We've got a rental firm that wants to put delivery robots into hotels: room service, towels, parcels from reception. Staff load it, it takes the lift, and the guest takes the order out at the room door. Its units get hard use. They hit door frames, drinks get spilt in them, and they move to a new hotel every few months. Plan on 3,000 a year.

It should carry four guests' orders per trip, each locked away from the other guests, also when the power is off. An order is up to 5 kg and about 140 mm wide, 300 mm deep and 200 mm high, and has to stay upright. Two neighbouring spaces should join for a wide parcel. The doors open by themselves, but guests stand close, so nothing may come more than 50 mm ahead of the robot, and a closing door mustn't press a hand with more than 50 N. A 750 ml drink that tips over on a level floor has to stay inside. For corridors and small lifts, keep it under 520 mm wide, 620 mm long and 1,200 mm high, and under 60 kg empty so two people can lift it into a van.

It drives at 0.8 m/s, turns on the spot, and runs 9 hours before it goes back to its charger by itself. It has to start and hold on 7 degree ramps fully loaded, and get over 20 mm sills and 35 mm lift gaps, both forwards and backing out. It must notice people, glass doors and low objects. If someone hits the stop or power fails, it stops within half a metre on the level. One person must be able to push a dead robot away, but a guest mustn't be able to. A technician should swap the battery in five minutes, and reach whatever moves the doors without taking the body panels off.

---

**What the ramp and the load ask**

I aim at 48 kg empty. With four orders of 5 kg the robot weighs 68 kg, or 667 N. Starting at 0.5 m/s² up a 7 degree ramp takes 68 × (9.81 × sin 7° + 0.5) = 115 N. Standing there takes 81 N. Those two numbers size the drive, the brakes and the grip.

**Two by two, above a low base**

Four compartments in one stack need 4 × 200 = 800 mm of clear height. On a 240 mm base that is 1,040 mm before any floors, door drives or screen, so 1,200 mm is out of reach. Two bays, each split by a divider, fit. The divider slides out when both leaves are open, which gives the wide parcel its room.

The body is 459 mm wide, 549 mm long and about 1,075 mm high. Battery and wheel motors stay in the base, most of the electronics stand on a plate behind the bays, and the screen slopes on top.

**Keeping the driven wheels on the floor**

Two driven wheels on the middle axle, with four casters around them, turn on the spot. Six rigidly mounted wheels would leave the driven pair hanging at a sill. Sprung drive wheels have another fault: a spring set for half the laden weight, 333 N, leaves only 138 N on the casters when the robot is empty.

So each side rides on two rockers without springs. The front rocker joins caster and drive wheel. The rear one joins its caster to an acetal shoe on the same axle. With the body centred over the axle, these levers put 48% of its weight on the drive wheels, and the motors' own weight brings that to about half, laden or empty. The ramp start then needs a friction of 115 / 333 = 0.35. The wheels can go about 12 mm below and 14 mm above the casters' line.

The rockers are 10 mm 6061-T6 plate, laser-cut. A wheel load of 167 N, 58 mm from the nearest pivot-block holes, bends the 31 mm of plate left beside them to about 19 MPa. The wheel also stands 64 mm outboard of the plate's middle, and that twist adds about 9 MPa of shear. 6061-T6 yields at about 240 MPa and stands about 95 in fatigue, so both leave room for knocks.

**Hub motors and brakes**

Direct-drive hub motors of 165 mm leave the middle of the base free for the battery. At 0.8 m/s they turn at 93 rpm and can do 180. The ramp start asks 115 / 2 × 0.0825 = 4.7 N m of each, against 5 rated and 12 peak.

Each hub has a spring-applied 5 N m brake. Holding on the ramp takes 3.4 N m a wheel. On the level both brakes give 121 N, so the laden robot stops from 0.8 m/s in about 0.18 m. A key switch under the rear hatch lifts the brakes, fed by a small reserve pack if the robot is dead.

**Doors that step aside**

A leaf on a plain hinge at its outer edge would swing about 100 mm ahead of the bumper. Instead, each leaf hangs on four-bar linkages at foot and top. The 127 mm arms carry it 160 mm sideways while it turns about 23 degrees. Its meeting edge comes about 25 mm ahead of the bumper.

The arms are blanked from 4 mm S355 and welded to an upright 12 mm shaft, so one worm gearmotor moves both ends of a leaf alike. Its peak of 2.5 N m gives 2.5 / 0.127 = 20 N at the arm's pin. An 8 mm bolt stands in the way of the shut arm. A spring shoots it and current draws it, so a dead robot stays locked.

**Shelves as the frame**

A welded tube frame would still need bay floors and door bearings. Bent 2.5 mm aluminium shelves do both jobs, on four 15 x 20 mm uprights. Dowels in the front uprights set the height of every shelf, and with it the door gaps.

The two middle shelves stand 32 mm apart, joined by a spine and two ribs into one box. All door motors and locks sit in that room, behind a black band. The base is two 3 mm steel plates tied by posts. Laser cutting and bending suit 3,000 a year, and holes can move without a new tool.

**Skins and liners**

The large covers are moulded in 3 mm ABS. Thermoformed skins would need their screw bosses, magnet seats and air ducts glued in, and this volume carries the moulds. Moulding asks for draft and cored bosses.

The bays have moulded HIPS liners. A soft tray with a 20 mm rim lies in each half. The smaller, upper one holds about 0.96 litre, allowing for the floor's 0.6 degree slope.

**Seeing, touching and stopping**

A planar lidar looks out of a slot under the lower bay. Ultrasonic sensors find glass, and depth cameras see low objects. The front bumper is the last contact switch: it trips after 1.5 mm at 2 × (8 + 0.9 × 1.5) = 19 N, and has 5 mm of travel. It can't absorb a stop of 0.18 m, so the other sensors must slow the robot first.

The stop button cuts the brakes' supply directly, with no firmware between.

**Power and cables**

The 25.2 V, 25 Ah pack holds 630 Wh. At an estimated mean draw of 55 W that is 11.5 hours. Two bronze strips under the rear edge meet the charger.

Cables climb the back plate, power and CAN on one side, USB and Ethernet on the other, outside the lidar's view. The wheel leads hang in loops for the rockers' travel.

**Building and opening it**

Each side's running gear is built on its cheek plate and lowered into the base. The deck closes the base, then the shelves and doors go on tier by tier, then head, side panels, back plate, liners and remaining covers.

The battery slides out behind the service panel: four screws, two more in its strap, and two plugs. For the door drives, four screws free a liner, which draws out between the open leaves and bares the hand holes to motors and locks.

**Check against the brief**

- Size: met, 459 x 549 x 1,075 mm. Mass: met, 48 kg; grips for lifting it must be added.
- Four locked orders: met. The upper, smaller spaces take 140 x 300 x 200 mm inside the tray. Joining two spaces: met. Staying upright: met, as an order tips across its 140 mm at 0.7 g and the brakes give 0.18 g.
- Doors ahead of the robot: met, about 25 mm. Open leaves do stand about 365 mm either side of the centre.
- Hand force: 20 N along the pin's path; to be tested at the leaf's edges. Straight back, 10 degrees before shut, it can reach 2.5 / 0.040 = 63 N against 50, so the motor's torque must be limited further.
- Spilt 750 ml: met at rest on the level, 0.96 litre in an empty tray. Missed under way: a start at 0.5 m/s² leaves room for about 0.6 litre, so the rim must grow. The bays have no seals, so a spill outside the tray can get further.
- Speed and turning on the spot: met. Nine hours: 11.5 by calculation, but 9.2 once the pack has aged to 80%, so the mean draw is to be tested. Returning to the charger by itself: contacts fitted, to be tested; it backs onto the charger blind until the rear sensors are in.
- Ramp: motor and brakes meet it. With all the load at the back of the bays, a full start leans the body about 3 degrees onto its buffers, so this case is missed until the driver's ramp is softened.
- Sills and gaps: forwards to be tested; a sill from rest needs a friction of tan 41° = 0.86 at the drive wheels, so that is missed and the robot must back off and take a run, for which the buyer must confirm the room. Backing through a gap from rest may need 0.6 to 0.7, so I count that as missed on smooth floors. Backing over a sill from rest is missed too: its edge pushes the rear casters in under their pivots, and the rockers then take load off the drive wheels. Larger rear casters, further behind lower pivots, must cure both; their sizes and places have to be worked out, and the rear rockers take another shape. Ground clearance is 25 mm.
- People, glass and low objects: sensors fitted ahead, to be tested. Missed when reversing: the lidar is blind to the rear, and no other sensor looks that way. The rear panel must get a depth camera and ultrasonic sensors, and the computer a fourth USB port.
- Stopping: 0.18 m by calculation, to be tested. A hard stop nods the body onto its buffers. With the driver braking too it might tip: a safe torque limit has to be worked out.
- Pushing a dead robot: met with the key. Without it the brakes resist with 121 N, so a determined guest could still shift the robot on the level; that half is missed. Stronger brakes gain little, as the empty robot's tyres slip at about 0.6 × 235 = 141 N: does 121 N satisfy the buyer?
- Battery in five minutes: to be timed. Door drives with body panels on: met.
- Door-frame knocks: not shown. The laden robot's 22 J over the bumper's 5 mm means 4.4 kN on average, so a softer, longer stroke has to be worked out.

The rockers cost fore-and-aft steadiness: a push of roughly 43 N at 1 m lifts a pair of casters of the empty robot. Someone leaning on it could tip it over, so front and rear casters must move apart, within the 71 mm of length still free; the tipping push has to be worked out. More weight on the casters would take grip from the sills. Side panels are screwed from inside, which hides the screws but makes a scraped panel slow to change: how long may that take the rental firm? The covers meet in plain 0.8 mm butt seams, and their bosses may show as slight sinks.

For the buyer: the moved and larger casters, the lower rear pivots, the rear sensors and the tighter torque limits for doors and braking aren't in the model that follows. All of them hold up its release, as it could fall on a guest, back into one, press a hand too hard or stick in a lift doorway. The lifting grips, higher tray rims and softer bumper aren't in it either.

design.py (build123d, millimetres) builds the pieces and their assembly, and ends with product, the parts list, where each made piece names the folder of its shop programs. Its other words: bodies: what moves as one, the first standing still; joins: how the copies of a body hold; joints: a tree, each at 0 in the pose drawn; stops: copies that meet at the end of a range; loops: pins that close a linkage; rolls: how it runs on the floor; springs: their two ends; order: each copy with the way it comes from, and how far; show: about six seconds of the product at work; along: threaded on before the wire is fixed; carries: the load of its use; yearly: how many are made in a year; spec: the ratings, loads, sizes and flows of such a product; drives: what moves each axis; tools: tool points with their payload; harnesses: wires and cables with their ends, holds and runs, cut to length. Part 1 of 4:

FILE: design.py
import math
from bisect import bisect
from functools import cache

from build123d import *


ADD, CUT, KEEP = Mode.ADD, Mode.SUBTRACT, Mode.INTERSECT
X, Y, Z = Vector(1, 0, 0), Vector(0, 1, 0), Vector(0, 0, 1)
SIDES = (1, -1)  # the robot's left, then its right
FAR = 400

# ---------------------------------------------------------------- sizes: the skin
WALL, SEAM = 3, 0.8
TOP_Z, TOP_TILT = 1038, 24.5  # the screen's plane: its height above the floor at y = 0, and its slope
# Rows: height at y = 0, tilt, front, rear, half width, middle, fullness of the front and of the rear
BODY_ROWS = [
    (50, 0, -266, 266, 224, 45, 4.1, 3.3),
    (140, 0, -269, 270, 226, 45, 4.1, 3.3),
    (240, 0, -267, 271, 228, 45, 4.1, 3.3),
    (410, 0, -254, 271, 229, 45, 4.1, 3.3),
    (580, 0, -240, 267, 229, 45, 4.1, 3.3),
    (720, 0, -226, 260, 228, 45, 4.1, 3.3),
    (815, 4, -216.5, 252, 225.5, 45, 4.1, 3.3),
    (875, 10, -211, 238, 219, 35, 4.1, 3.3),
    (930, 17, -205.5, 190, 208, 10, 4.0, 3.5),
    (972, 22, -199.5, 140, 200, -17, 3.9, 3.7),
    (993, 24, -194, 127, 196, -28, 3.8, 3.7),
    (1013, 24.5, -184, 115, 193, -35, 3.75, 3.7),
    (1029, 24.5, -171, 99, 189, -40, 3.7, 3.6),
    (1036, 24.5, -162, 80, 185, -44, 3.6, 3.6),
    (1038, 24.5, -154, 62, 180, -46, 3.6, 3.6),
]
NECK_ROWS = [(820, 0, -330, 238, 213, -10, 5, 3.6), (1050, 0, -330, 118, 175, -60, 5, 3.8)]
SHOULDER_ROWS = [(826, 0, -330, 270, 242, 45, 5, 3.3), (878, 0, -330, 195, 187, 10, 5, 3.4)]
SKIRT_HALF, SKIRT_END, SKIRT_FULL = 229.5, 274.5, 3.8
SKIRT_ROWS = [(22, 13), (30, 6), (38, 2), (46, 0.3), (54, 0), (62, 0), (70, 0.6), (78, 2.4), (86, 5.5)]  # height, and how far it is drawn in
# The recess round the neck, seen from the side: y, z and corner radius
RECESS = [(FAR, 831, 0), (37, 831, 55), (-57, 946, 28), (FAR, 1167, 0)]
DOOR_EDGE = [(-114, 205), (-93, 578, 2000), (-80, 830, 130), (-120, 935)]  # y, z
REAR_SEAM = [(214, 55), (218, 480, 3000), (201, 832, 10), (160, 872)]  # y, z
DOOR_SLIM, BEVEL = 4, 18  # the leaves lie below the side panels, whose edge is bevelled down to them
SKIRT_Z, SIDE_Z, END_Z = 28, 63, 83  # the skirt's lower edge, and its top at the sides and at the ends
SKIRT_STEP = [(209, SIDE_Z), (197, END_Z)]
SKIRT_SEAM_Y, BUMPER_TRAVEL, BUMPER_YAW = 168, 5, 2
BUMPER_END_GAP, BUMPER_FLOAT = 11, 1.5  # room for the front bumper behind its ends, and to each side
BUMPER_LIP, LIP_PROUD = [(140, 20), (118, 37, 4)], 2  # a lip with slanted ends stands along each bumper's lower edge
CORNER_X, CORNER_Z = 200, 55  # a sunk screw at each corner of the bumpers
SLOT_Z, SLOT_TOP = 214, 241
SLOT_END = 59  # a seam runs down from here, so that base cover and side panels leave their moulds
RECESS_BLEND, SLOT_BLEND = 7, 4
BAND_Z, BAND_H, BAND_GAP, DOOR_GAP, DOOR_TOP = 578, 23, 2, 1.5, 934  # the band is highest at its ends
REAR_SPLIT_Z = 568
HOOD_SEAM, COLLAR_SEAM, NECK_TOP, NECK_FOOT = -20, 60, -50, 851
GLASS_MID, GLASS_HALF, GLASS_LONG, GLASS_T = -50, 176, 114, 2
SCREEN, BORDER_T = (217, 136), 0.4
CROWN, CROWN_V, CROWN_W = (42, 16), 85, -3.6  # the window of the camera that reads the ceiling
POD_HALF, POD_LOW, POD_HIGH, POD_EYE_Z, POD_FULL = 82.5, 900, 963, 942, 3.2
# The pod from above: x, y of its nose, and the depth of the valley that parts its three lobes
POD_PLAN = [(0, -231, 0), (5, -230.9, 0.5), (10, -230.7, 2), (14, -230.5, 4), (18, -230.3, 5), (22, -230, 4), (27, -229.7, 2), (34, -229, 0.5), (43, -228, 0), (52, -226, 0), (60, -223, 0), (67, -219, 0),
            (73, -214, 0), (77.5, -208, 0), (80.5, -201, 0), (82, -195, 0)]
# The pod from the side: depth behind the nose, share of the height above or below it, and share of the valley
POD_SIDE = [(90, 1, 0), (65, 0.98, 0), (42, 0.95, 0.2), (25, 0.9, 0.6), (13, 0.79, 0.9), (5, 0.56, 1), (1, 0.26, 1), (0, 0, 1), (0.8, -0.14, 0.9), (3, -0.3, 0.6), (8, -0.52, 0.2), (15, -0.74, 0), (23, -0.9, 0),
            (33, -0.96, 0), (55, -0.98, 0), (90, -1, 0)]
POD_WINDOW, POD_WINDOW_AT, POD_WINDOW_T, HEAD_DIP = (78, 18), (-215, 922), 1.2, 35  # under the lobes, it looks ahead and down
DEPTH_X, DEPTH_Y, DEPTH_Z, DEPTH_WINDOW = 68, -247, 189, (32, 11)
SONAR_X, SONAR_Y, SONAR_Z, SONAR_PITCH, SONAR_D = 113, -243, 145, 26, 16
VENT_X, VENT_Z, VENT_PITCH = 128, (494, 751), 5.5
SERVICE_X, SERVICE_Z = 180, (317, 544)
HATCH_Z, HATCH = 347, (84, 98)
HATCH_SEAT, HATCH_LEDGE = 268, 5  # the hatch lies on a ledge all round
STOP_W, STOP_V = -115, 109  # the stop button's seat, in the screen's frame
SPEAKER_X, SPEAKER_W, SPEAKER_V = 96, -160, 97
STRIP_LEAD = (-16, -69)  # u, w

# ---------------------------------------------------------------- sizes: the chassis
PLATE_Z, STEEL, DECK_Z = 30, 3, 196
PLATE_TOP, DECK_TOP = PLATE_Z + STEEL, DECK_Z + STEEL
WHEEL_D, WHEEL_W, WHEEL_X = 165, 44, 190
AXLE_Z, AXLE_D, AXLE_FLATS = WHEEL_D / 2, 16, 13
STATOR_BORE, STATOR_D, STATOR_HALF, ROTOR_BORE = 50, 100, 12, 111
BRAKE_D, BRAKE_Z, BRAKE_GAP = 84, (-31, -18, -16), 0.2  # from the wheel's middle: the magnet's back, and both faces of the friction ring
WHEEL_WELL_X, BRAKE_NOTCH_X, BRAKE_NOTCH_HALF = 164, 156, 25  # the bottom plate's edge beside a wheel, and the notch that the brake drops into
CASTER_X, CASTER_Y, CASTER_H, CASTER_D, CASTER_TRAIL, CASTER_PAD = 135, 172, 98, 75, 18, 60
CASTER_HOLES = [(x, y) for x in (-23, 23) for y in (-23, 23)]
# Each side rides on two rockers. The swing arm joins front caster and drive wheel; the caster arm joins the rear caster to a shoe on the same axle.
# All six wheels stay on the floor, and the drive wheels bear half of the weight, laden or empty.
ARM_X, ARM_W, ARM_T, ARM_SWING = 126, 42, 10, (-5.2, 6)
ARM_TOP = CASTER_H + ARM_T
PIVOT_Y, PIVOT_BLOCK, PIVOT_GAP = {-1: -68, 1: 125}, (30, 20), 44.8  # front and rear
PIVOT_Z, PIVOT_HOLES = CASTER_H - PIVOT_BLOCK[1] / 2, [(x, y) for x in (-10, 10) for y in (-10, 10)]
LEG_T, LEG_W, LEG_THREAD = 10, 20, 13  # of the cheeks and posts that carry the pivots
LEG_Y, PIVOT_EAR = (PIVOT_Y[-1], 90), 16  # the rear legs stand clear of the caster's swing, and reach back to their pivot with an ear
PIVOT_POST_X, CHEEK_X = (ARM_X + e * (PIVOT_GAP + LEG_T) / 2 for e in (-1, 1))
CHEEK_RAIL, CHEEK_TAIL, CHEEK_SCREW_Y = 20, 190, (*LEG_Y, 40, 180)
CLAMP_X, CLAMP_L, CLAMP_W, CAP_T, BUFFER_X = 138, 38, 44, 6, 134
CLAMP_Z, CLAMP_HOLES = AXLE_Z - AXLE_FLATS / 2, [(x, y) for x in (-10, 10) for y in (-15, 15)]
CLAMP_H = CASTER_H - CLAMP_Z
SHOE_W, SHOE_SLOT, SHOE_TAIL, SHOE_BOLT_Y = 12, 16.2, 12, (29, 40)
SHOE_X = ARM_X - (ARM_W - SHOE_W) / 2
BEAM_HALF, BEAM_END, BEAM_WING, BEAM_Z = 42, 90, 165, 88
BEAM_TOP = BEAM_Z + STEEL
BEAM_POSTS = [(x, y) for x in (-35, 35) for y in (-22, 22)]
BEAM_FACE, BEAM_SCREW_Z = CASTER_Y + BEAM_HALF, BEAM_Z + 15
DECK_POSTS = [*((s * 185, e * 108) for s in SIDES for e in SIDES), (0, -121)]
POST_AF, POST_THREAD = 12, 15
BATTERY, STRAP_T, STRAP_HALF, STRAP_HOOK = (120, 200, 76), 1.5, 25, 18
BATTERY_PLAY, BATTERY_FOAM = 0.5, (6, 4)  # the foam ahead of the pack: free and squeezed
TRAY_PROPS, TRAY_PROP_H, TRAY_SCREW_X, STRAP_SCREW_X = [(s * 70, 28) for s in SIDES], 80, 42, 14
DRIVER, DRIVER_Y = (150, 97, 31), -60
DRIVER_HOLES = [(x, y) for x in (-68, 68) for y in (-35, 35)]
PLUNGER_X, PLUNGER_Z, BUMPER_SEAT, BLOCK_Y, BLOCK_L = 68, 62, 262, -213, 30
PLUNGER_SEAT, BUMPER_BEAM_Z, CORNER_Y, CORNER_TAB = BUMPER_SEAT - STEEL, 42, 180, (CORNER_X - 7, CORNER_X + 7)
PLUNGER_SLOT = (10, 8, 3)  # wide, high, corner: it keeps the bumper level and lets it yaw when a corner is struck
BUMPER_SPRING = (14, 1, 31, 22)  # outside, wire, free, fitted
GATE_Y, GATE_HOLES = -188, [(0, 0), (0, 10)]  # a plunger breaks the beam after 1.5 mm of its travel
SKIRT_SEAT, SKIRT_SCREW_Y, SKIRT_SCREW_Z = 214, 112, 50
SIDE_CATCH_Z, END_CATCH_Z, REAR_CATCH_X = 80, BEAM_Z + 16, 127  # magnets hold the covers' lower edges against the steel chassis
CHARGE_Y, CHARGE_X, CHARGE_SCREW_X, STRIP_T = 212, 20, 46, 1
STRIP_BOLTS, TERMINAL_Z = [(-6, 44), (6, 44)], 61  # the terminal stands clear of the block, and clamps only metal
LIDAR_Y, LIDAR_Z = -195, 162
LIDAR_HOLES = [(x, y) for x in (-20, 20) for y in (-20, 20)]
SEAT_HOLES = [(s * 20, -143) for s in SIDES]
CAMERA_SEAT_Y, CAMERA_SCREW_Z = -220, 182
COVER_TAB, COVER_SCREW_Z, COVER_TOP = (72, -95), 226, 237
DECK_REAR = 197

# ---------------------------------------------------------------- sizes: frame, bays and doors
SHELF_T, TIER_H = 2.5, 316
TIERS = [(SLOT_TOP + SHELF_T, 0), (596.5, 40)]  # top of the floor shelf, and how far the tier's doors stand back
MID_Z, HEAD_Z = (z + TIER_H for z, _ in TIERS)
MID_ROOM = TIERS[1][0] - MID_Z - 2 * SHELF_T
FRAME_X, UPRIGHT_Y, UPRIGHT, UPRIGHT_TOP = 191.5, 50, (15, 20), 835
FLANGE_H, FLANGE_FRONT, EAR_Y = 54, 34, 24
SHELF_SCREW_Y, SHELF_SCREWS, HEAD_SCREW_Z = UPRIGHT_Y + 3, (20, 40), (776, 820)
DOWEL_Y, SHELF_DOWELS, HEAD_DOWEL_Z = UPRIGHT_Y - 5, (12, 48), (768, 828)  # each plate seats on two dowels in each upright
DOWEL_D, DOWEL_L, DOWEL_OUT, DOWEL_SLOT = 4, 12, 3, 4.1
PANEL_SCREW_Z, PANEL_FLANGE_Y, PANEL_TOP_SEAT, PANEL_REST_Z = (303, 480), 150, (180, -78, 935), 740
BACK_Y, BACK_T, BACK_TOP, REAR_UPRIGHT_X, REAR_FOOT_Z = 204, 2.5, 815, 150, 217
BACK_FACE = BACK_Y + BACK_T
REAR_UPRIGHT_SCREWS, HANGER_SCREWS, HANGER_X, HANGER_Z = (290, 470, 650, 790), (528, 556), 127, (620, 800)
HANGER_ENDS, HANGER_FOLD, HANGER_FLANGE = (518, 790), 12.5, 14  # a flange beside the upright holds the rear panel's top in its seam
REAR_TABS = {TIERS[0][0]: (118, 225), MID_Z: (118, BAND_Z), TIERS[1][0]: (80, BAND_Z)}  # by shelf: x, z of the screws
BAY_HALF, BAY_FLOOR, BAY_ROOF, BAY_BACK, BAY_DRAFT = 185, 16, 298, 192, 0.6
GROOVE, KEEL_HALF, BAY_DOME = 6, 10, 182
DIVIDER_WALL, DIVIDER_FLANGE = 2.5, 20
DIVIDER_FRONTS = [(-261, -249.5, -238), (-232, -216, -192.5)]  # by tier: y of the front edge at its foot, middle and top, 2 mm behind the leaves
DRIP_X, DRIP_HALF, DRIP_Y, DRIP_RIM, DRIP_WALL = 88.5, 83, (-226, 186), 20, 2
BAY_SCREWS = [(s * x, z) for s in SIDES for x, z in ((24, 56), (80, 210))]
BAY_PADS = {"Keel pad": [(0, -165)], "Middle pad": [(s * x, 15) for s in SIDES for x in (45, 155)], "Rear pad": [(s * 100, 112) for s in SIDES]}
JAMBS = [((-106, 275), (-91, 528)), ((-86, 630), (-77, 805))]  # y, z of their ends
FAN_X, LAMP_X, LAMP_Z = 112, 50, (522, 780)
FAN, FAN_HOLES = (40, 40, 10), [(x, z) for x in (-16, 16) for z in (-16, 16)]
DUCT_X, DUCT, DUCT_WALL, FAN_LEAD_Z = 119, (57, 43), 1.3, -11
PROP_Y = -100
# A spine and two ribs make one box of the two middle shelves. The door harnesses pass between spine and ribs
WEB_T, SPINE_ENDS, SPINE_SCREW_Y = 8, (-208, 190), (-200, -125, -50, 50, 115, 182)
RIB_ENDS, RIB_SCREW_X = (48, 182), (55, 115, 175)
HAND_HOLE, HAND_HOLE_AT = (56, 105), (42, -97)  # under the liners: motors, locks and sensors come out through these
BAND_SCREWS, BAND_SEAT_Y = [(s * 36, -212) for s in SIDES], -223
BAND_END_SCREWS = [(s * 194, -132) for s in SIDES]
CABLE_WAY, HEAD_REAR = (110, 28), 150
SHAFT, ELBOW, ARM_PIN, STUD, GUIDE_PIN = (194, -78), (110, -80), (134, -190), (120, -55), (31, -190)
DOOR_SWING, LINK_T, LINK_Z, CARRIER_T = 80, 4, 5, 2  # the open leaves let the liner pass
GUIDE_HALF, GUIDE_BOW, GUIDE_KNEE = 6, 20, 30  # the guide link bows round the arm's elbow
LEAF_RIB_X, LEAF_RIB_END, LEAF_RIB_Z, LEAF_RIB_TIP = (15, 36), 104, (36, 158, 280), 1.4
LEAF_RIB_Y = [(-245, -225), (-216, -186)]  # by tier: the ribs' tips, at the lowest and the highest
CARRIER_X, CARRIER_Z, CARRIER_BOSS = (ARM_PIN[0] + GUIDE_PIN[0]) / 2, LINK_Z + LINK_T + 1, (36, 15)
CARRIER_REACH, CARRIER_PLAY = (54, 26), (0, 0.3)  # of the bottom carrier, which bears the leaf, and of the top one
SHAFT_D, SHAFT_HUB, SHAFT_PLAY = 12, 10, 0.6
DRIVE_END, IDLE_END, SHAFT_FLATS = (8, 12), (6, 5), (5.96, 8)  # size and length of each journal, and of the two drive flats
DRIVE_SEAT, IDLE_SEAT = DRIVE_END[0] + 2, IDLE_END[0] + 2  # reamed H7 for the bushes
# Shut and open: x, y and which way the sensor is turned. Each sees a link's edge in the last 2 or 3 degrees of the swing
END_SENSORS = [(28, -168, -1), (190, -143, 1)]
SENSORS, SENSOR_GAPS = ("Long end sensor", "End sensor"), (1.2, 2.5)  # by tier: the links settle away from the lower tier's sensors, and toward the upper tier's
MOTOR_NECK, MOTOR_END, MOTOR_AXIS, MOTOR_SLOT = -31, -74, 12.7, (68, 18)
MOTOR_HOLES, MOTOR_PILOT = [(x, y) for x in (-26, 8) for y in (-12, 12)], 10.1  # the pilot sits on the end of the shelf's bush
ARM_HALF, BOLT_D, BOLT_STROKE, BOLT_PLAY, BOLT_ALONG = 8, 8, 6, 0.8, 94
ARM_LEG = (Vector(*ARM_PIN) - Vector(*ELBOW)).normalized()
LOCK = tuple(Vector(*ELBOW) + ARM_LEG * BOLT_ALONG + Z.cross(ARM_LEG) * (ARM_HALF + BOLT_PLAY + BOLT_D / 2))[:2]  # the bolt stands in the way of the shut arm
LOCK_CASE, LOCK_HOLES = (18, 28, 26), [(0, -10), (0, 10)]
BRACKET_W, BRACKET_V, BRACKET_T, LEG_X, FOOT_Y = -18, 82, 2, 47, (-135, 64)
STAY_X, STAY_HALF, STAY_V, STAY_FEET = 143, 8, (-124, 8), (-118, 77)
HOOD_V, PLUG_D = (-110, -6), 12
NECK_BOSSES, COLLAR_BOSS = (-78, -130), -38
POD_SEAT_Y, POD_SCREW_X, CAMERA_SCREW_X = -200, 47, 15
HEAD_CAMERA, LENS_PITCH, EYE_SCREW_Z = (74, 10, 10), 27, 947

# ---------------------------------------------------------------- sizes: boards and units on the back plate (x, z)
STANDOFF, BOARD_T = 10, 1.6
POWER_BOARD, POWER_AT = (100, 160), (-85, 356)
DOOR_BOARD, DOOR_BOARD_AT = (110, 64), [(0, 478), (0, 678)]
CONTROL_BOARD = (140, 62)
COMPUTER, COMPUTER_FOOT, COMPUTER_AT = (90, 100, 34), (90, 124, 3), (85, 362)
RESERVE, RESERVE_AT, RESERVE_HOLES = (54, 38, 54), (8, 259), [(-33, 0), (33, 0)]
SWITCH_Y, SWITCH_Z, MAGNET_Z, SWITCH_FEET = 250, (14, -14), (36, -36), (56, -56)


# ---------------------------------------------------------------- shapes that the pieces share
def tan(degrees):
    return math.tan(math.radians(degrees))


def between(knots, values, at):
    """The value on a smooth curve through the given ones that never overshoots them."""
    rates = [(b - a) / (q - p) for a, b, p, q in zip(values, values[1:], knots, knots[1:])]
    slopes = [rates[0], *(2 * p * q / (p + q) if p * q > 0 else 0 for p, q in zip(rates, rates[1:])), rates[-1]]
    k = min(max(bisect(knots, at) - 1, 0), len(rates) - 1)
    h = knots[k + 1] - knots[k]
    t = (at - knots[k]) / h
    return (1 + 2 * t) * (1 - t) ** 2 * values[k] + t * (1 - t) ** 2 * h * slopes[k] + t * t * (3 - 2 * t) * values[k + 1] + t * t * (t - 1) * h * slopes[k + 1]


def on_row(row, degrees, taper=0.0):
    """A point of a row's outline, counted from the middle of the back. The sides close in toward the front by taper."""
    z, tilt, front, rear, half, mid, full_front, full_rear = row
    across, along = math.sin(math.radians(degrees)), math.cos(math.radians(degrees))
    n, depth = (full_rear, rear - mid) if along > 0 else (full_front, mid - front)
    r = (abs(across) ** n + abs(along) ** n) ** (-1 / n)
    y = mid + depth * r * along
    return Vector((half + (y - mid) * tan(taper)) * r * across, y, z + y * tan(tilt))


def ring(points):
    return Wire([Edge.make_spline(points, periodic=True, parameters=list(range(len(points) + 1)))])


BODY_RUN = [sum(math.dist((a[0], a[2]), (b[0], b[2])) for a, b in zip(BODY_ROWS[:k], BODY_ROWS[1:])) for k in range(len(BODY_ROWS))]
TURNS = range(0, 360, 9)
TOP = Plane((0, 0, TOP_Z), X, Z.rotate(Axis.X, TOP_TILT))


def on_body(run, degrees, inset=0.0, slim=0.0):
    """A point of the skin, or inset below it. The doors lie slim closer to the middle at their sides."""
    def point(s, a):
        row = [between(BODY_RUN, column, s) for column in zip(*BODY_ROWS)]
        row[4] -= slim * between([0, 830, 1000, 1100], [1, 1, 0.3, 0.3], row[0])
        return on_row(row, a, 0.8)
    normal = (point(run, degrees + 0.5) - point(run, degrees - 0.5)).cross(point(run + 0.5, degrees) - point(run - 0.5, degrees)).normalized()
    return point(run, degrees) + normal * inset


@cache
def body(inset=0.0, slim=0.0):
    """The whole body as one solid, with rings that crowd toward the rounded top."""
    count = 24
    runs = [BODY_RUN[-1] * (1 - 0.1 * (1 - k / count) - 0.9 * (1 - k / count) ** 2.2) for k in (0, 0.4, *range(1, count + 1))]
    rings = [[on_body(s, a, inset, slim) for a in TURNS] for s in runs]
    rings[0] = [Vector(p.X, p.Y, BODY_ROWS[0][0] - inset) for p in rings[0]]
    rings[-1] = [on_body(runs[-1], a, 0, slim) - TOP.z_dir * inset for a in TURNS]
    return Solid.make_loft([ring(points) for points in rings])


def cone(rows, inset=0.0):
    """A straight loft between the backs and sides of two rows, or inset below it."""
    rings = []
    for row in rows:
        points = []
        for a in range(-117, 118, 9):
            rise = on_row(rows[1], a) - on_row(rows[0], a)
            inward = (on_row(row, a + 0.5) - on_row(row, a - 0.5)).cross(rise).normalized() * inset
            points.append(on_row(row, a) + inward + rise * ((-inset - inward.Z) / rise.Z))
        rings.append(points)
    bows = [[a + (b - a) * (k / 12) for a, b in zip(*rings)] for k in range(13)]
    return Solid.make_loft([Wire([Edge.make_spline(p, parameters=list(range(len(p)))), Edge.make_line(p[-1], p[0])]) for p in bows])


def outline(corners, grow=0.0):
    """A closed wire in the XY plane through corners (x, y) or (x, y, radius), grown outward."""
    points = [Vector(*c[:2]) for c in corners]
    hand = math.copysign(1, sum(a.cross(b).Z for a, b in zip(points, points[1:] + points[:1])))
    ends, edges = [], []
    for k, corner in enumerate(corners):
        come, go = (points[k] - points[k - 1]).normalized(), (points[(k + 1) % len(points)] - points[k]).normalized()
        turn = math.atan2(come.cross(go).Z, come.dot(go))
        p = points[k] + (come + go).cross(Z).normalized() * (hand * grow / math.cos(turn / 2))
        r = corner[2] + grow * math.copysign(1, turn * hand) if len(corner) > 2 and corner[2] else 0
        back = r * abs(math.tan(turn / 2))
        ends.append((p - come * back, p + go * back))
        if r:
            edges.append(Edge.make_three_point_arc(ends[-1][0], p + (go - come).normalized() * (r / math.cos(turn / 2) - r), ends[-1][1]))
    edges += [Edge.make_line(a[1], b[0]) for a, b in zip(ends, ends[1:] + ends[:1]) if (a[1] - b[0]).length > 1e-5]
    return Wire.combine(edges)[0]


def side_plane(x):
    """Sketch plane with y, z."""
    return Plane.YZ.offset(x)


def front_plane(y):
    """Sketch plane with x, z."""
    return Plane.XZ.offset(-y)


def level(z):
    return Plane.XY.offset(z)


def prism(planes, corners, start, end, grow=0.0):
    """An outline drawn out from one plane of a family to another."""
    return Solid.extrude(planes(start) * Face(outline(corners, grow)), planes(end).origin - planes(start).origin)


@cache
def neck(inset=0.0):
    return cone(NECK_ROWS, inset)


def blended(form, radius, chosen):
    """Rounds those edges of a form's sculpted face whose middle is chosen."""
    face = form.faces().filter_by(GeomType.BSPLINE).sort_by(SortBy.AREA)[-1]
    return form.solid().fillet(radius, [e for e in face.edges() if abs((e @ 0.3).X) > 0.1 and chosen(e @ 0.5)])


@cache
def skin(inset=0.0):
    """The body less the bevelled recess round the neck."""
    wedge = Solid.make_loft([side_plane(x) * outline([(y + dy, z + dz, r) for (y, z, r), (dy, dz) in zip(RECESS, [(0, 0), (36 * f, 0), (14 * f, 3 * f), (0, -4 * f)])], inset) for x, f in ((-250, -0.7), (-150, 1.3), (150, 1.3), (250, -0.7))], ruled=True)
    return blended(body(inset) - (wedge - cone(SHOULDER_ROWS, inset)), RECESS_BLEND - inset, lambda p: p.Z > BAND_Z and TOP.to_local_coords(p).Z < HOOD_SEAM)


def box(x0, x1, y0, y1, z0, z1):
    return Solid.make_box(abs(x1 - x0), abs(y1 - y0), abs(z1 - z0), Plane((min(x0, x1), min(y0, y1), min(z0, z1))))


def rectangle(w, h, r=0, at=(0, 0)):
    return [(at[0] + a * w / 2, at[1] + b * h / 2, r) for a, b in ((-1, -1), (1, -1), (1, 1), (-1, 1))]


def both_sides(half):
    """The corners of an outline from those of its +x half."""
    return [*half, *((-c[0], *c[1:]) for c in reversed(half))]


def rod(at, way, d, length, end_d=None):
    plane = Plane(Vector(at), z_dir=way)
    return Solid.make_cone(d / 2, end_d / 2, length, plane) if end_d else Solid.make_cylinder(d / 2, length, plane)


def holes(plane, points, d, depth=8.0):
    """Cuts a pattern of holes to both sides of a plane, in the part that is being built."""
    with BuildSketch(plane) as pattern:
        with Locations(*points):
            Circle(d / 2)
    extrude(pattern.sketch, amount=depth, both=True, mode=CUT)


def pad(planes, corners, start, end, mode=ADD):
    """Sketches an outline and extrudes it, in the part that is being built."""
    with BuildSketch(planes(start)) as sketch:
        add(Face(outline(corners)))
    extrude(sketch.sketch, amount=abs(end - start), dir=(planes(end).origin - planes(start).origin).normalized(), mode=mode)


def turned(profile, mode=ADD):
    """Revolves a profile of (diameter, z) about Z, in the part that is being built."""
    with BuildSketch(Plane.XZ) as sketch:
        add(Face(outline([(d / 2, *rest) for d, *rest in profile])))
    revolve(sketch.sketch, Axis.Z, mode=mode)


def folded(planes, path, t, start, end, radius=None):
    """Adds sheet of thickness t that lies left of a path, bent at each corner to an inside radius of t."""
    points, near, far = [Vector(*p) for p in path], [], []
    ways = [(b - a).normalized() for a, b in zip(points, points[1:])]
    for p, come, go in zip(points, ways[:1] + ways, ways + ways[-1:]):
        q, turn = p + Z.cross(come + go) * (t / (1 + come.dot(go))), come.cross(go).Z
        inside = radius or t
        r_near, r_far = (0, 0) if abs(turn) < 1e-6 else (inside + t, inside) if turn > 0 else (inside, inside + t)
        near.append((p.X, p.Y, r_near))
        far.append((q.X, q.Y, r_far))
    pad(planes, near + far[::-1], start, end)


def head(u, v, w):
    """A point given in the screen's frame: across, up the slope, out of the glass."""
    return TOP.from_local_coords((u, v, w))


def head_yz(v, w):
    return tuple(head(0, v, w))[1:]


def slope(w):
    """Sketch plane with u, v."""
    return TOP.offset(w)


def bosses(seats, way, length=45):
    """Cored bosses for 4.2 mm thread-forming screws, from their seats into the wall"""
    return [rod(p, way, 8.4, length, 8.4 + 2 * length * tan(0.6)) - rod(p, way, 3.35, length, 3.35 - 2 * length * tan(0.6)) for p in seats]


def cups(seats, way, length=25):
    """Cored stalks that end in a seat for a 6 x 3 magnet"""
    return [rod(p + way * 0.3, way, 8.4, length, 8.4 + 2 * length * tan(0.6)) - rod(p, way, 6.1, 3) - rod(p, way, 5.2, length + 1, 5.2 - 2 * length * tan(0.6)) for p in seats]


def wells(seats, way, inset, length=40):
    """Wells that sink M4 screw heads below the skin."""
    return [rod(Vector(p) + way * (WALL - inset), way, 9 + 1.5 * inset, length, 9 + 1.5 * inset + 2 * length * tan(1)) for p in seats]


def shell(form, region, inside=(), wall=WALL):
    """The wall of a form, as far as it lies in a region, with the bosses and ribs that stand inside it."""
    air, room = box(-500, 500, -500, 500, -100, 1400) - form(0), form(wall) - list(inside)
    return region.cut(Compound([*air.solids(), *room.solids()]))


# ---------------------------------------------------------------- covers
def leaf_form(inset):
    return body(inset, DOOR_SLIM)


def door_region(x0, z0, z1, grow=0.0):
    edge = [(-FAR, DOOR_EDGE[0][1]), *DOOR_EDGE, (-FAR, DOOR_EDGE[-1][1])]
    return prism(side_plane, [(y - DOOR_GAP, *rest) for y, *rest in edge], -FAR, FAR, grow) & box(x0 - grow, 300, -300, 0, z0 - grow, z1 + grow)


def pod_notch(gap):
    row = (0, 0, POD_LOW - gap, POD_HIGH + gap, POD_HALF + gap, POD_EYE_Z, POD_FULL, POD_FULL)
    return Solid.extrude(front_plane(-120) * Face(ring([on_row(row, a) for a in range(0, 360, 10)])), Y * -140)


def carrier_seats(tier):
    z, back = TIERS[tier]
    high = CARRIER_Z + CARRIER_BOSS[1]
    return [Vector(CARRIER_X + s * CARRIER_BOSS[0], ARM_PIN[1] + back - reach, z + h) for reach, h in zip(CARRIER_REACH, (high, TIER_H - high - CARRIER_PLAY[1])) for s in SIDES]


LEAF_Z = [(SLOT_TOP, BAND_Z - BAND_H / 2 - BAND_GAP), (BAND_Z + BAND_H / 2 + BAND_GAP, DOOR_TOP)]


def leaf_ribs(tier):
    """Two upright and three level ribs tie the meeting edge to the carriers' bosses"""
    (z, _), (y0, y1), (low, *_, high), depth = TIERS[tier], LEAF_RIB_Y[tier], LEAF_RIB_Z, 30
    bars = [(x, x, low, high) for x in LEAF_RIB_X] + [(LEAF_RIB_X[0], LEAF_RIB_END, h, h) for h in LEAF_RIB_Z]

    def section(x0, x1, h0, h1, forward):
        t = LEAF_RIB_TIP / 2 + forward * tan(0.6)
        return Wire.make_polygon([(x, y0 + (y1 - y0) * (h - low) / (high - low) - forward, z + h) for x, h in ((x0 - t, h0 - t), (x1 + t, h0 - t), (x1 + t, h1 + t), (x0 - t, h1 + t))])
    first, *others = (Solid.make_loft([section(*bar, 0), section(*bar, depth)], ruled=True) for bar in bars)
    return [first + others]


@cache
def leaf(tier):
    with BuildPart() as part:
        add(shell(leaf_form, door_region(DOOR_GAP, *LEAF_Z[tier]), bosses(carrier_seats(tier), -Y) + leaf_ribs(tier)))
        if tier:
            add(pod_notch(2), mode=CUT)
    return part.part


def mirrored(piece):
    with BuildPart() as part:
        add(piece)
        mirror(about=Plane.YZ, mode=Mode.REPLACE)
    return part.part


def make_lower_left_leaf():
    return leaf(0)


def make_lower_right_leaf():
    return mirrored(leaf(0))


def make_upper_left_leaf():
    return leaf(1)


def make_upper_right_leaf():
    return mirrored(leaf(1))


BAND_SEATS = [Vector(x, y + BAND_SEAT_Y - BAND_SCREWS[0][1], BAND_Z) for x, y in BAND_SCREWS + BAND_END_SCREWS]
BAND_END = DOOR_EDGE[1][0] - DOOR_GAP


def drafted(corners, y, grow=0.0):
    """An outline in x, z that is drawn forward from y, with 0.55 degrees of draft."""
    return Solid.make_loft([front_plane(at) * outline(corners, grow - (y - at) * tan(0.55)) for at in (y, -290)], ruled=True)


def make_band():
    with BuildPart() as part:
        add(shell(leaf_form, drafted(rectangle(560, BAND_H, 0, (0, BAND_Z)), BAND_END), bosses(BAND_SEATS, -Y)))
    return part.part


def bevel_cutter(inset):
    """Takes the side panel's front edge down to the leaves."""
    sections, heights = [], [c[1] for c in DOOR_EDGE]
    for z in range(225, 976, 30):
        k = min(bisect(heights, z), len(heights) - 1)
        (y0, z0), (y1, z1) = DOOR_EDGE[k - 1][:2], DOOR_EDGE[k][:2]
        y = y0 + (y1 - y0) * (min(z, DOOR_TOP) - z0) / (z1 - z0)
        front, rear = (max(p.X for p, _ in body().find_intersection_points(Axis((0, at, min(z, DOOR_TOP + 15)), X))) for at in (y, y + BEVEL))
        a, b = Vector(front - DOOR_SLIM - inset, y, z), Vector(rear - inset, y + BEVEL, z)
        lift, past = X * max(z - 880, 0) * 0.06 + Z * inset * (z - 600) / 750, 0.6 + inset / BEVEL
        a, b = a + (a - b) * past + lift, b + (b - a) * past + lift
        sections.append(Wire.make_polygon([a, b, b + X * 20, a + X * 30]))
    return Solid.make_loft(sections)


@cache
def side_form(inset):
    return skin(inset) - bevel_cutter(inset)


HOOD_EDGE = [DOOR_EDGE[-1], (*head_yz(-88, HOOD_SEAM), 90)]


def side_region(grow=0.0):
    (y0, z0), (y1, z1) = DOOR_EDGE[0], DOOR_EDGE[1][:2]
    foot = y0 + (y1 - y0) * (SLOT_TOP - z0) / (z1 - z0)
    corners = [(SLOT_END, REAR_SEAM[0][1]), *REAR_SEAM, head_yz(COLLAR_SEAM, -80), head_yz(COLLAR_SEAM, HOOD_SEAM), HOOD_EDGE[1], *DOOR_EDGE[:0:-1], (foot, SLOT_TOP), (SLOT_END, SLOT_TOP)]
    return prism(side_plane, corners, 100, FAR, grow - SEAM / 2)


def skirt_line(grow, wider=0.0):
    """All that lies below the skirt's top edge."""
    return prism(front_plane, both_sides([(300, 0), (300, SIDE_Z), *((x + wider, z) for x, z in SKIRT_STEP)]), -FAR, FAR, grow)


def neck_region(grow=0.0):
    return prism(side_plane, [(300, NECK_FOOT), (25, NECK_FOOT, 20), (-48, 938, 20), (*head_yz(-72, NECK_TOP), 10), head_yz(250, NECK_TOP)], -300, 300, grow)


def neck_room(gap):
    return neck(-gap) & neck_region(3)


PANEL_POST_SEATS = [Vector(FRAME_X + UPRIGHT[0], UPRIGHT_Y, z) for z in PANEL_SCREW_Z]
PANEL_FLANGE_SEATS = [Vector(FRAME_X, PANEL_FLANGE_Y, z) for z in (TIERS[0][0] + SHELF_SCREWS[1], MID_Z - SHELF_SCREWS[1])]
PANEL_SEATS = [*PANEL_POST_SEATS, *PANEL_FLANGE_SEATS, PANEL_TOP_SEAT, (FRAME_X + UPRIGHT[0], UPRIGHT_Y, PANEL_REST_Z)]  # the last has no screw: it bears on the upright
SIDE_CATCH = [Vector(SKIRT_SEAT, SKIRT_SCREW_Y, SIDE_CATCH_Z)]
FRONT_CATCH, REAR_CATCHES = [Vector(0, -BEAM_FACE, END_CATCH_Z)], [Vector(s * REAR_CATCH_X, BEAM_FACE, END_CATCH_Z) for s in SIDES]


def jambs():
    """Ribs that close the gaps beside the bays"""
    ends = ((BAY_HALF + 2, 0.75), (230, 1.15))
    return [Solid.make_loft([side_plane(x) * outline([(y0 - t, z0 - t), (y0 + t, z0 - t), (y1 + t, z1 + t), (y1 - t, z1 + t)]) for x, t in ends], ruled=True) for (y0, z0), (y1, z1) in JAMBS]


@cache
def make_left_panel():
    with BuildPart() as part:
        add(shell(side_form, side_region(), bosses(PANEL_SEATS, X) + cups(SIDE_CATCH, X) + jambs()))
        add([skirt_line(1), neck_room(0.4)], mode=CUT)
    return part.part


def make_right_panel():
    return mirrored(make_left_panel())


def rear_region(z0, z1, grow=0.0):
    return prism(side_plane, [*REAR_SEAM, (FAR, REAR_SEAM[-1][1]), (FAR, REAR_SEAM[0][1])], -FAR, FAR, grow - SEAM / 2) & box(-300, 300, 0, 300, z0 - grow, z1 + grow)


def cluster(pitch, rings):
    """The places of a hexagonal cluster of holes."""
    return [(pitch * (i + j / 2), pitch * j * math.sqrt(3) / 2) for i in range(-rings, rings + 1) for j in range(-rings, rings + 1) if abs(i + j) <= rings]


def honeycomb(plane, points, across, depth):
    """Cuts a grille in the part that is being built. Its cells are hexagons"""
    with BuildSketch(plane) as cells:
        with Locations(*points):
            RegularPolygon(across / 2, 6, major_radius=False)
    extrude(cells.sketch, amount=depth, both=True, mode=CUT)


def vents(z):
    """Cuts two vents, in the part that is being built. A plain chevron that points outward parts the cells of each."""
    cells = [(VENT_PITCH * (i - abs(j) / 2), VENT_PITCH * j * math.sqrt(3) / 2) for j in range(-3, 4) for i in range(-3, 4) if i and i - abs(j) / 2 >= -3]
    honeycomb(Plane.ZX.offset(230), [(z + b, s * (VENT_X + a)) for s in SIDES for a, b in cells], 3, 45)


HANGER_Y = BACK_FACE + UPRIGHT[0]
HANGER_SEATS = [Vector(s * HANGER_X, HANGER_Y + BRACKET_T, z) for s in SIDES for z in HANGER_Z]
SERVICE_SEATS = [Vector(s * SERVICE_X, BACK_FACE, z) for s in SIDES for z in SERVICE_Z]
REAR_PANEL_Z, SERVICE_PANEL_Z = (REAR_SPLIT_Z + SEAM / 2, 900), (END_Z + 1, REAR_SPLIT_Z - SEAM / 2)


def ducts(tier):
    """Walls that lead a bay's air between back plate and vents, apart from the electronics. They step over the uprights"""
    z, start, end = VENT_Z[tier], BACK_FACE + 0.5, 280
    draft = (end - start) * tan(0.55)
    outer, inner = (Solid.make_loft([front_plane(y) * outline(rectangle(*DUCT, 4, (DUCT_X, z)), grow) for y, grow in zip((start, end), grows)], ruled=True) for grows in ((DUCT_WALL, DUCT_WALL + draft), (0, -draft)))
    duct = outer - inner - box(REAR_UPRIGHT_X - UPRIGHT[1] / 2 - 0.5, FAR, 0, HANGER_Y + BRACKET_T * tier + 0.5, z - 50, z + 50)
    return [duct - box(0, FAN_X, 0, start + 7, z + FAN_LEAD_Z - 3.5, z + FAN_LEAD_Z + 3.5), duct.mirror(Plane.YZ)]


def duct_room(tier):
    """Where ducts and stalks reach ahead of the rear seam."""
    return box(-155, 155, BACK_Y - 4, BACK_Y + 20, VENT_Z[1] - 30 if tier else END_CATCH_Z - 10, VENT_Z[tier] + 30)


def make_rear_panel():
    with BuildPart() as part:
        add(shell(skin, rear_region(*REAR_PANEL_Z) + duct_room(1), bosses(HANGER_SEATS, Y) + ducts(1)))
        add(neck_room(0.4), mode=CUT)
        vents(VENT_Z[1])
    return part.part


def hatch_region(grow=0.0, start=230):
    return prism(front_plane, rectangle(*HATCH, 26, (0, HATCH_Z)), start, 300, grow)


@cache
def service_form(inset):
    return body(inset) - wells(SERVICE_SEATS, Y, inset) - hatch_region(SEAM + 0.7 * inset, HATCH_SEAT - 0.8 * inset)


def well_room():
    return box(-SERVICE_X - 9, SERVICE_X + 9, BACK_Y - 4, BACK_Y + 20, SERVICE_Z[0] - 15, SERVICE_Z[1] + 15)


def make_service_panel():
    with BuildPart() as part:
        add(shell(service_form, rear_region(*SERVICE_PANEL_Z) + well_room() + duct_room(0), ducts(0) + cups(REAR_CATCHES, Y, 55)))
        add(hatch_region(-HATCH_LEDGE), mode=CUT)
        pad(front_plane, rectangle(20, 20, 4, (0, HATCH_Z + HATCH[1] / 2 - HATCH_LEDGE)), 230, 300, CUT)  # finger notch
        holes(front_plane(BACK_FACE), [(p.X, p.Z) for p in SERVICE_SEATS], 4.5, 5)
        vents(VENT_Z[0])
    return part.part


MAGNET_SEATS = [Vector(0, SWITCH_Y, HATCH_Z + z) for z in MAGNET_Z]


def make_hatch():
    with BuildPart() as part:
        add([hatch_region(0, HATCH_SEAT), *cups(MAGNET_SEATS, Y)])
        add(body(), mode=KEEP)
    return part.part


def glass_outline(grow, w):
    row = (0, 0, GLASS_MID - GLASS_LONG - grow, GLASS_MID + GLASS_LONG + grow, GLASS_HALF + grow, GLASS_MID, 3.6, 3.6)
    return slope(w) * Face(ring([on_row(row, a) for a in TURNS]))


HOOD_SEATS = [head(s * STAY_X, v, BRACKET_W) for s in SIDES for v in HOOD_V]


@cache
def hood_form(inset):
    pocket = prism(slope, rectangle(*CROWN, 4, (0, CROWN_V)), CROWN_W - inset, 10, 0.2 + 0.7 * inset)
    return body(inset) - pocket - Solid.extrude(glass_outline(0.3 + 0.7 * inset, -GLASS_T - inset), TOP.z_dir * 20)


def hood_region(grow=0.0):
    return prism(side_plane, [(-300, DOOR_EDGE[-1][1]), *HOOD_EDGE, head_yz(200, HOOD_SEAM), (-300, 1200)], -FAR, FAR, grow - SEAM / 2)


def make_hood():
    with BuildPart() as part:
        add(shell(hood_form, hood_region(), bosses(HOOD_SEATS, TOP.z_dir)))
        holes(slope(CROWN_W), [(0, CROWN_V)], 8, 5)
        add(pod_notch(0.5), mode=CUT)
        pad(slope, rectangle(SCREEN[0] + 18, SCREEN[1] + 18, 3, (0, GLASS_MID)), -10, 5, CUT)
    return part.part


def collar_region(grow=0.0):
    return prism(side_plane, [head_yz(v, w) for v, w in ((COLLAR_SEAM, -75), (200, -75), (200, HOOD_SEAM), (COLLAR_SEAM, HOOD_SEAM))], -FAR, FAR, grow - SEAM / 2)


COLLAR_SEATS = [head(s * LEG_X, BRACKET_V, COLLAR_BOSS) for s in SIDES]
NECK_SEATS = [head(s * LEG_X, BRACKET_V, w) for s in SIDES for w in NECK_BOSSES]
SPEAKER_SEATS = [head(s * SPEAKER_X, SPEAKER_V, SPEAKER_W + w) for s in SIDES for w in (38, -38)]


def make_collar():
    with BuildPart() as part:
        add(shell(skin, collar_region(), bosses(COLLAR_SEATS, TOP.y_dir)))
        add(neck_room(0.4), mode=CUT)
    return part.part


@cache
def neck_form(inset):
    return neck(inset) - rod(head(0, STOP_V - inset, STOP_W), TOP.y_dir, 43 + 1.3 * inset, 20, 61 + 1.3 * inset)


def make_neck_cover():
    face = Plane(head(0, STOP_V, 0), X, -TOP.y_dir)  # u, w
    with BuildPart() as part:
        add(shell(neck_form, neck_region(), bosses(NECK_SEATS + SPEAKER_SEATS, TOP.y_dir)))
        holes(face, [(0, STOP_W)], 22.3)  # IEC 60947-5-1 mounting hole
        holes(face, [STRIP_LEAD], 12, 25)  # behind the light strip
        honeycomb(face, [(s * SPEAKER_X + 7.5 * i, SPEAKER_W + 7.5 * j) for s in SIDES for i in range(-5, 6) for j in range(-4, 5) if math.hypot(i, j) < 5.5], 2, 25)
    return part.part


def make_light_strip():
    with BuildPart() as part:
        edge = [head_yz(-12, -63), head_yz(4, -81), head_yz(200, -78), head_yz(200, -59)]
        add((neck(-3.5) & prism(side_plane, edge, -300, 300)) - neck(-0.08))
    return part.part


GAZE = (-Y).rotate(Axis.X, HEAD_DIP)
POD_FACET = Plane((0, *POD_WINDOW_AT), X, GAZE)


@cache
def pod_form(inset):
    """Three lobes above a flat facet for the window, and a chin. The sections close in toward the nose, for draft."""
    sections = []
    for x, nose, valley in sorted(set(both_sides(POD_PLAN))):
        high = (1 - abs(x / POD_HALF) ** POD_FULL) ** (1 / POD_FULL)
        points = []
        for depth, share, sunk in POD_SIDE:
            y = nose + depth + valley * sunk + inset * (1 - depth / 45)
            reach = (POD_HIGH - POD_EYE_Z - valley * sunk / 2 if share > 0 else POD_EYE_Z - POD_LOW) - inset
            points.append(Vector(x * (POD_HALF - inset + (y + 140) * tan(1)) / POD_HALF, y, POD_EYE_Z + reach * share * high))
        sections.append(Wire([Edge.make_spline(points, parameters=list(range(len(points)))), Edge.make_line(points[-1], points[0])]))
    y, z = POD_WINDOW_AT
    scoop = [(y - 40, z + 14), (y - 10 * tan(HEAD_DIP), z + 10, 2), (y + 17 * tan(HEAD_DIP), z - 17, 8), (y - 40, z - 40)]
    return Solid.make_loft(sections) - prism(side_plane, scoop, -100, 100, inset)


POD_WALL = 2.5
POD_SEATS = [Vector(s * POD_SCREW_X, POD_SEAT_Y, POD_EYE_Z) for s in SIDES]


def pod_region(grow=0.0):
    return prism(side_plane, [(-300, 880), (-198, 880), (-180, 930), (-130, 1000), (-300, 1000)], -FAR, FAR, grow)


def make_pod():
    with BuildPart() as part:
        add(shell(pod_form, pod_region(), bosses(POD_SEATS, -Y), POD_WALL))
        pad(front_plane, rectangle(POD_WINDOW[0] - 6, 11, 4, (0, POD_WINDOW_AT[1])), -245, POD_SEAT_Y, CUT)
    return part.part


def make_pod_window():
    with BuildPart() as part:
        pad(level, rectangle(*POD_WINDOW, 7), -POD_WINDOW_T, 0)
    return part.part


def make_depth_window():
    """A dark pane that fills its opening, with a rim that is glued behind the wall."""
    with BuildPart() as part:
        with BuildSketch():
            RectangleRounded(DEPTH_WINDOW[0] - 0.3, DEPTH_WINDOW[1] - 0.3, 4.85)
        extrude(amount=WALL, taper=1.5)
        pad(level, rectangle(DEPTH_WINDOW[0] + 2, DEPTH_WINDOW[1] + 2, 6), -1.2, 0)
    return part.part


COVER_SEATS = [Vector(s * x, y, COVER_SCREW_Z) for x, y in ((FRAME_X + UPRIGHT[0] / 2, UPRIGHT_Y - UPRIGHT[1] / 2), COVER_TAB) for s in SIDES]  # deep in the slot


@cache
def base_form(inset):
    """The base up to the slot's floor, with the wedge behind the lidar's field and the two scoops."""
    slot = prism(side_plane, [(-300, SLOT_Z - 6), (SLOT_END + 60, SLOT_Z + 1), (SLOT_END + 60, 300), (-300, 300)], -300, 300, inset)
    wedge = prism(level, both_sides([(10, LIDAR_Y + 8), (250, SLOT_END + 18), (250, FAR)]), 150, 350, -inset)
    scoop = Solid.make_loft([front_plane(y) * outline([(54, z, 12), (150, z, 12), (205, z + 65), (6, z + 65), (6, z + 50)], inset) for y, z in ((-280, 168), (-185, 180))], ruled=True)
    scoop &= prism(level, [(-10, -300), (-10, DEPTH_Y), (112, DEPTH_Y, 90), (220, -197), (220, -300)], 150, 260, inset)
    form = (body(inset) & box(-300, 300, -300, SLOT_END + 50, 0, 280)) - (slot - wedge) - scoop - scoop.mirror(Plane.YZ)
    return blended(form, SLOT_BLEND - inset, lambda p: SONAR_Z < p.Z < SLOT_Z + 2 and p.Y < 0) - wells(COVER_SEATS, -Y, inset)


SONAR_SEATS = [Vector(s * SONAR_X, SONAR_Y, SONAR_Z + z) for s in SIDES for z in (15, -15)]

def lidar_notch(grow, top):
    return prism(level, both_sides([(30, LIDAR_Y - 30, 29), (30, LIDAR_Y + 60)]), 200, top, grow)


def make_base_cover():
    """It draws off forward, under the ends of the door shafts."""
    edge = both_sides([(290, SIDE_Z - 3), (290, SLOT_TOP - 0.5), (212, SLOT_TOP - 0.5), (208, COVER_TOP)])
    sleeves = [rod((s * (SONAR_X - SONAR_PITCH / 2), SONAR_Y - 15, SONAR_Z), -Y, SONAR_D + 4.6, 15, SONAR_D + 5) for s in SIDES]
    with BuildPart() as part:
        add(shell(base_form, prism(front_plane, edge, -290, SLOT_END - SEAM / 2), bosses(SONAR_SEATS, -Y) + sleeves + cups(FRONT_CATCH, -Y, 60)))
        add([skirt_line(1, BUMPER_FLOAT), lidar_notch(0, 260)], mode=CUT)
        holes(front_plane(-260), [(s * SONAR_X + e * SONAR_PITCH / 2, SONAR_Z) for s in SIDES for e in SIDES], SONAR_D + 0.6, 15)
        for p in COVER_SEATS:
            holes(front_plane(p.Y), [(p.X, p.Z)], 4.5, 5)
        for s in SIDES:
            pad(front_plane, rectangle(*DEPTH_WINDOW, 5, (s * DEPTH_X, DEPTH_Z)), DEPTH_Y - 1, DEPTH_Y + WALL + 1, CUT)
    return part.part


BUMPER_SEATS = [Vector(s * PLUNGER_X, -BUMPER_SEAT, PLUNGER_Z) for s in SIDES]
CORNER_SEATS = [Vector(s * CORNER_X, -CORNER_Y, CORNER_Z) for s in SIDES]
SKIRT_SEATS = [Vector(SKIRT_SEAT, s * SKIRT_SCREW_Y, SKIRT_SCREW_Z) for s in SIDES]


@cache
def skirt_form(inset):
    rows = [(z, 0, d + inset - SKIRT_END, SKIRT_END - d - inset, SKIRT_HALF - d - inset, 0, SKIRT_FULL, SKIRT_FULL) for z, d in SKIRT_ROWS]
    return Solid.make_loft([ring([on_row(row, a) for a in TURNS]) for row in rows]) - wells(BUMPER_SEATS + CORNER_SEATS, -Y, inset, 50) - wells(SKIRT_SEATS, X, inset)


LENS = [(116, END_Z + 4), (134, END_Z - 11), (186, END_Z - 11), (194, END_Z + 4)]
LENS_TOP = END_Z - 0.7


def lens_region(grow=0.0):
    return Solid.make_loft([front_plane(y) * outline(LENS, grow + draft) for y, draft in ((-200, -0.45), (-290, 0.45))], ruled=True)


@cache
def bumper_form(inset):
    return skirt_form(inset) + (skirt_form(inset - LIP_PROUD) & drafted(both_sides(BUMPER_LIP), -230, -0.7 * inset))


def make_bumper():
    with BuildPart() as part:
        add(shell(bumper_form, drafted(both_sides([(290, SKIRT_Z), (290, SIDE_Z), *SKIRT_STEP]), -SKIRT_SEAM_Y, 0.4)))
        add([lens_region(), lens_region().mirror(Plane.YZ)], mode=CUT)
        for p in BUMPER_SEATS + CORNER_SEATS:
            holes(front_plane(p.Y), [(p.X, p.Z)], 4.5, 5)
    return part.part


@cache
def make_left_lens():
    with BuildPart() as part:
        add(shell(skirt_form, lens_region(-0.05) & box(0, 300, -300, 0, 0, LENS_TOP)))
    return part.part


def make_right_lens():
    return mirrored(make_left_lens())


def side_skirt_region(grow=0.0):
    return box(100, 290, BUMPER_END_GAP - SKIRT_SEAM_Y - grow, SKIRT_SEAM_Y - SEAM + grow, SKIRT_Z - grow, SIDE_Z + grow)


@cache
def make_left_skirt():
    with BuildPart() as part:
        add(shell(skirt_form, side_skirt_region()))
        holes(side_plane(SKIRT_SEAT), [(p.Y, p.Z) for p in SKIRT_SEATS], 4.5, 5)
    return part.part


def make_right_skirt():
    return mirrored(make_left_skirt())


# ---------------------------------------------------------------- bays
BAY_FRONT = -260


def bay_shrink(y):
    """How far the draft has drawn a liner's walls in at y."""
    return (y - BAY_FRONT) * tan(BAY_DRAFT)


@cache
def bay_form(tier, inset):
    z = TIERS[tier][0]
    ends = []
    for y in (BAY_FRONT - 40 - inset, BAY_BACK - inset):
        x, groove, low, high = (size + way * (inset + bay_shrink(y)) for size, way in ((BAY_HALF + 1, -1), (KEEL_HALF, -1), (z + BAY_FLOOR, 1), (z + BAY_ROOF, -1)))
        r = 14 - inset - bay_shrink(y)
        ends.append(front_plane(y) * outline(both_sides([(groove, low - GROOVE), (groove, low), (x, low, r), (x, high, r), (groove, high), (groove, high + GROOVE)])))
    form = Solid.make_loft(ends, ruled=True) + rod((0, BAY_BACK - inset - 2, z + BAY_DOME), Y, 50 - inset, BACK_Y - BAY_BACK + 2, 22 - inset)
    return form - prism(side_plane, [(76, 905), (206, 812), (206, 905)], -300, 300, inset) if tier else form


def bay_region(tier, grow=0.0):
    """The mouth follows the leaves, which lean back."""
    z, back = TIERS[tier]
    plans = [level(z + h) * outline(both_sides([(128, y + back), (200, y + back + 62), (200, 300)]), grow) for h, y in ((0, -239), (TIER_H, -204))]
    return Solid.make_loft(plans, ruled=True)


STAY_SCREWS = [(s * STAY_X, y) for s in SIDES for y in STAY_FEET]
PLUG_SEATS = [Vector(x, y, TIERS[1][0] + BAY_ROOF - WALL - bay_shrink(y)) for x, y in STAY_SCREWS]  # in the upper bay's ceiling, under the hood's screws
CEILING = Z.rotate(Axis.X, -BAY_DRAFT)


def liner(tier):
    z, duct = TIERS[tier][0], (FAN_X, BACK_Y - 0.5, VENT_Z[tier])
    with BuildPart() as part:
        add(bay_form(tier, 0) - bay_form(tier, WALL))
        add([rod((x, BACK_Y, z + h), -Y, 9, BACK_Y - BAY_BACK + 1, 9.4) for x, h in BAY_SCREWS])
        add([rod((x, BACK_Y, z + h), -Y, 4.8, BACK_Y - BAY_BACK + 1, 4.5) for x, h in BAY_SCREWS], mode=CUT)
        holes(front_plane(BAY_BACK - WALL), around((0, z), BAY_SCREWS), 4.5, WALL - 1)
        add(rod(duct, -Y, 37, BACK_Y - BAY_BACK, 37.3) - rod(duct, -Y, 33.6, BACK_Y - BAY_BACK, 33.3))
        holes(front_plane(BAY_BACK), [(s * FAN_X + a, VENT_Z[tier] + b) for s in SIDES for a, b in cluster(6.8, 2)], 4.8, 5)  # grilles keep fingers from the fan
        holes(front_plane(BAY_BACK), [(LAMP_X, LAMP_Z[tier])], 22, 5)
        add(bay_region(tier), mode=KEEP)
    return part.part


def make_lower_liner():
    return liner(0)


def make_upper_liner():
    with BuildPart() as part:
        add(liner(1))
        add([rod(p - CEILING, CEILING, PLUG_D, WALL + 2) for p in PLUG_SEATS], mode=CUT)
    return part.part


def divider_outline(tier):
    z, (foot, middle, top), rear = TIERS[tier][0], DIVIDER_FRONTS[tier], BAY_BACK - WALL - 0.5
    low, high = (lambda y: z + BAY_FLOOR + WALL - GROOVE + bay_shrink(y)), (lambda y: z + BAY_ROOF - WALL + GROOVE - 0.6 - bay_shrink(y))
    corner = [(rear, 819, 4), (84, high(84), 4)] if tier else [(rear, high(rear), 4)]
    return [(top, high(top), 4), (middle, z + TIER_H / 2, 2000), (foot, low(foot), 4), (rear, low(rear), 4), *corner]


def divider(tier):
    """Its rim fills the liner's grooves, and widens to a flange behind both leaves: either shut leaf keeps it in."""
    edge, half = outline(divider_outline(tier)), DIVIDER_FLANGE / 2
    groove_plan = both_sides([(KEEL_HALF - WALL - 0.4 - bay_shrink(y), y) for y in (BAY_FRONT, BAY_BACK)])
    with BuildPart() as part:
        with BuildSketch(side_plane(0)):
            add(Face(edge))
        extrude(amount=half, dir=X, taper=1)
        with BuildSketch(side_plane(half)):
            add(Face(outline(divider_outline(tier), -DIVIDER_WALL)))
        extrude(amount=half - DIVIDER_WALL / 2, dir=-X, taper=1, mode=CUT)
        mirror(about=Plane.YZ)
        add(bay_region(tier, 1) - prism(level, groove_plan, 0, TOP_Z), mode=CUT)
    return part.part


def make_lower_divider():
    return divider(0)


def make_upper_divider():
    return divider(1)


def drip_form(tier, inset, top=DRIP_RIM):
    plan = both_sides([(DRIP_HALF, DRIP_Y[0] + TIERS[tier][1], 40), (DRIP_HALF, DRIP_Y[1], 10)])
    form = Solid.make_loft([level(z) * outline(plan, z * tan(4) - inset) for z in (inset, top)], ruled=True)
    return form.fillet(3.5 - inset, form.faces().sort_by(Axis.Z)[0].edges())


def drip_tray(tier):
    """A non-slip mat with a rim: it keeps a litre of spilt drink, and lifts out to be washed."""
    with BuildPart() as part:
        add(drip_form(tier, 0))
        add(drip_form(tier, DRIP_WALL, DRIP_RIM + 1), mode=CUT)
    return part.part


def make_lower_drip_tray():
    return drip_tray(0)


def make_upper_drip_tray():
    return drip_tray(1)


# ---------------------------------------------------------------- chassis
def around(centre, pattern):
    return [(centre[0] + a, centre[1] + b) for a, b in pattern]


def corner_holes(size, edge=5):
    return [(a * (size[0] / 2 - edge), b * (size[1] / 2 - edge)) for a in SIDES for b in SIDES]


CLINCH = {3: 4.2, 4: 5.4, 5: 6.4}  # the hole for a self-clinching nut or standoff, by its thread
SHORT_POSTS = [p for e in SIDES for p in around((0, e * CASTER_Y), BEAM_POSTS)]
BLOCK_HOLES = [(0, -8), (0, 8)]
PIVOT_POSTS, CHEEK_FEET = ([(s * x, y) for s in SIDES for y in LEG_Y] for x in (PIVOT_POST_X, CHEEK_X))
CHEEK_SCREWS, BUFFERS = [(s * CHEEK_X, y) for s in SIDES for y in CHEEK_SCREW_Y], [(s * BUFFER_X, 0) for s in SIDES]
BLOCK_SCREWS = [p for s in SIDES for p in around((s * PLUNGER_X, BLOCK_Y), BLOCK_HOLES)]
CHARGE_BLOCK = (110, 30, 20)
CHARGE_SCREWS = [(s * CHARGE_SCREW_X, CHARGE_Y + CHARGE_BLOCK[1] / 2) for s in SIDES]
CHARGE_BOLTS = [p for s in SIDES for p in around((s * CHARGE_X, 0), STRIP_BOLTS)]
GATES = [(s * PLUNGER_X, GATE_Y) for s in SIDES]
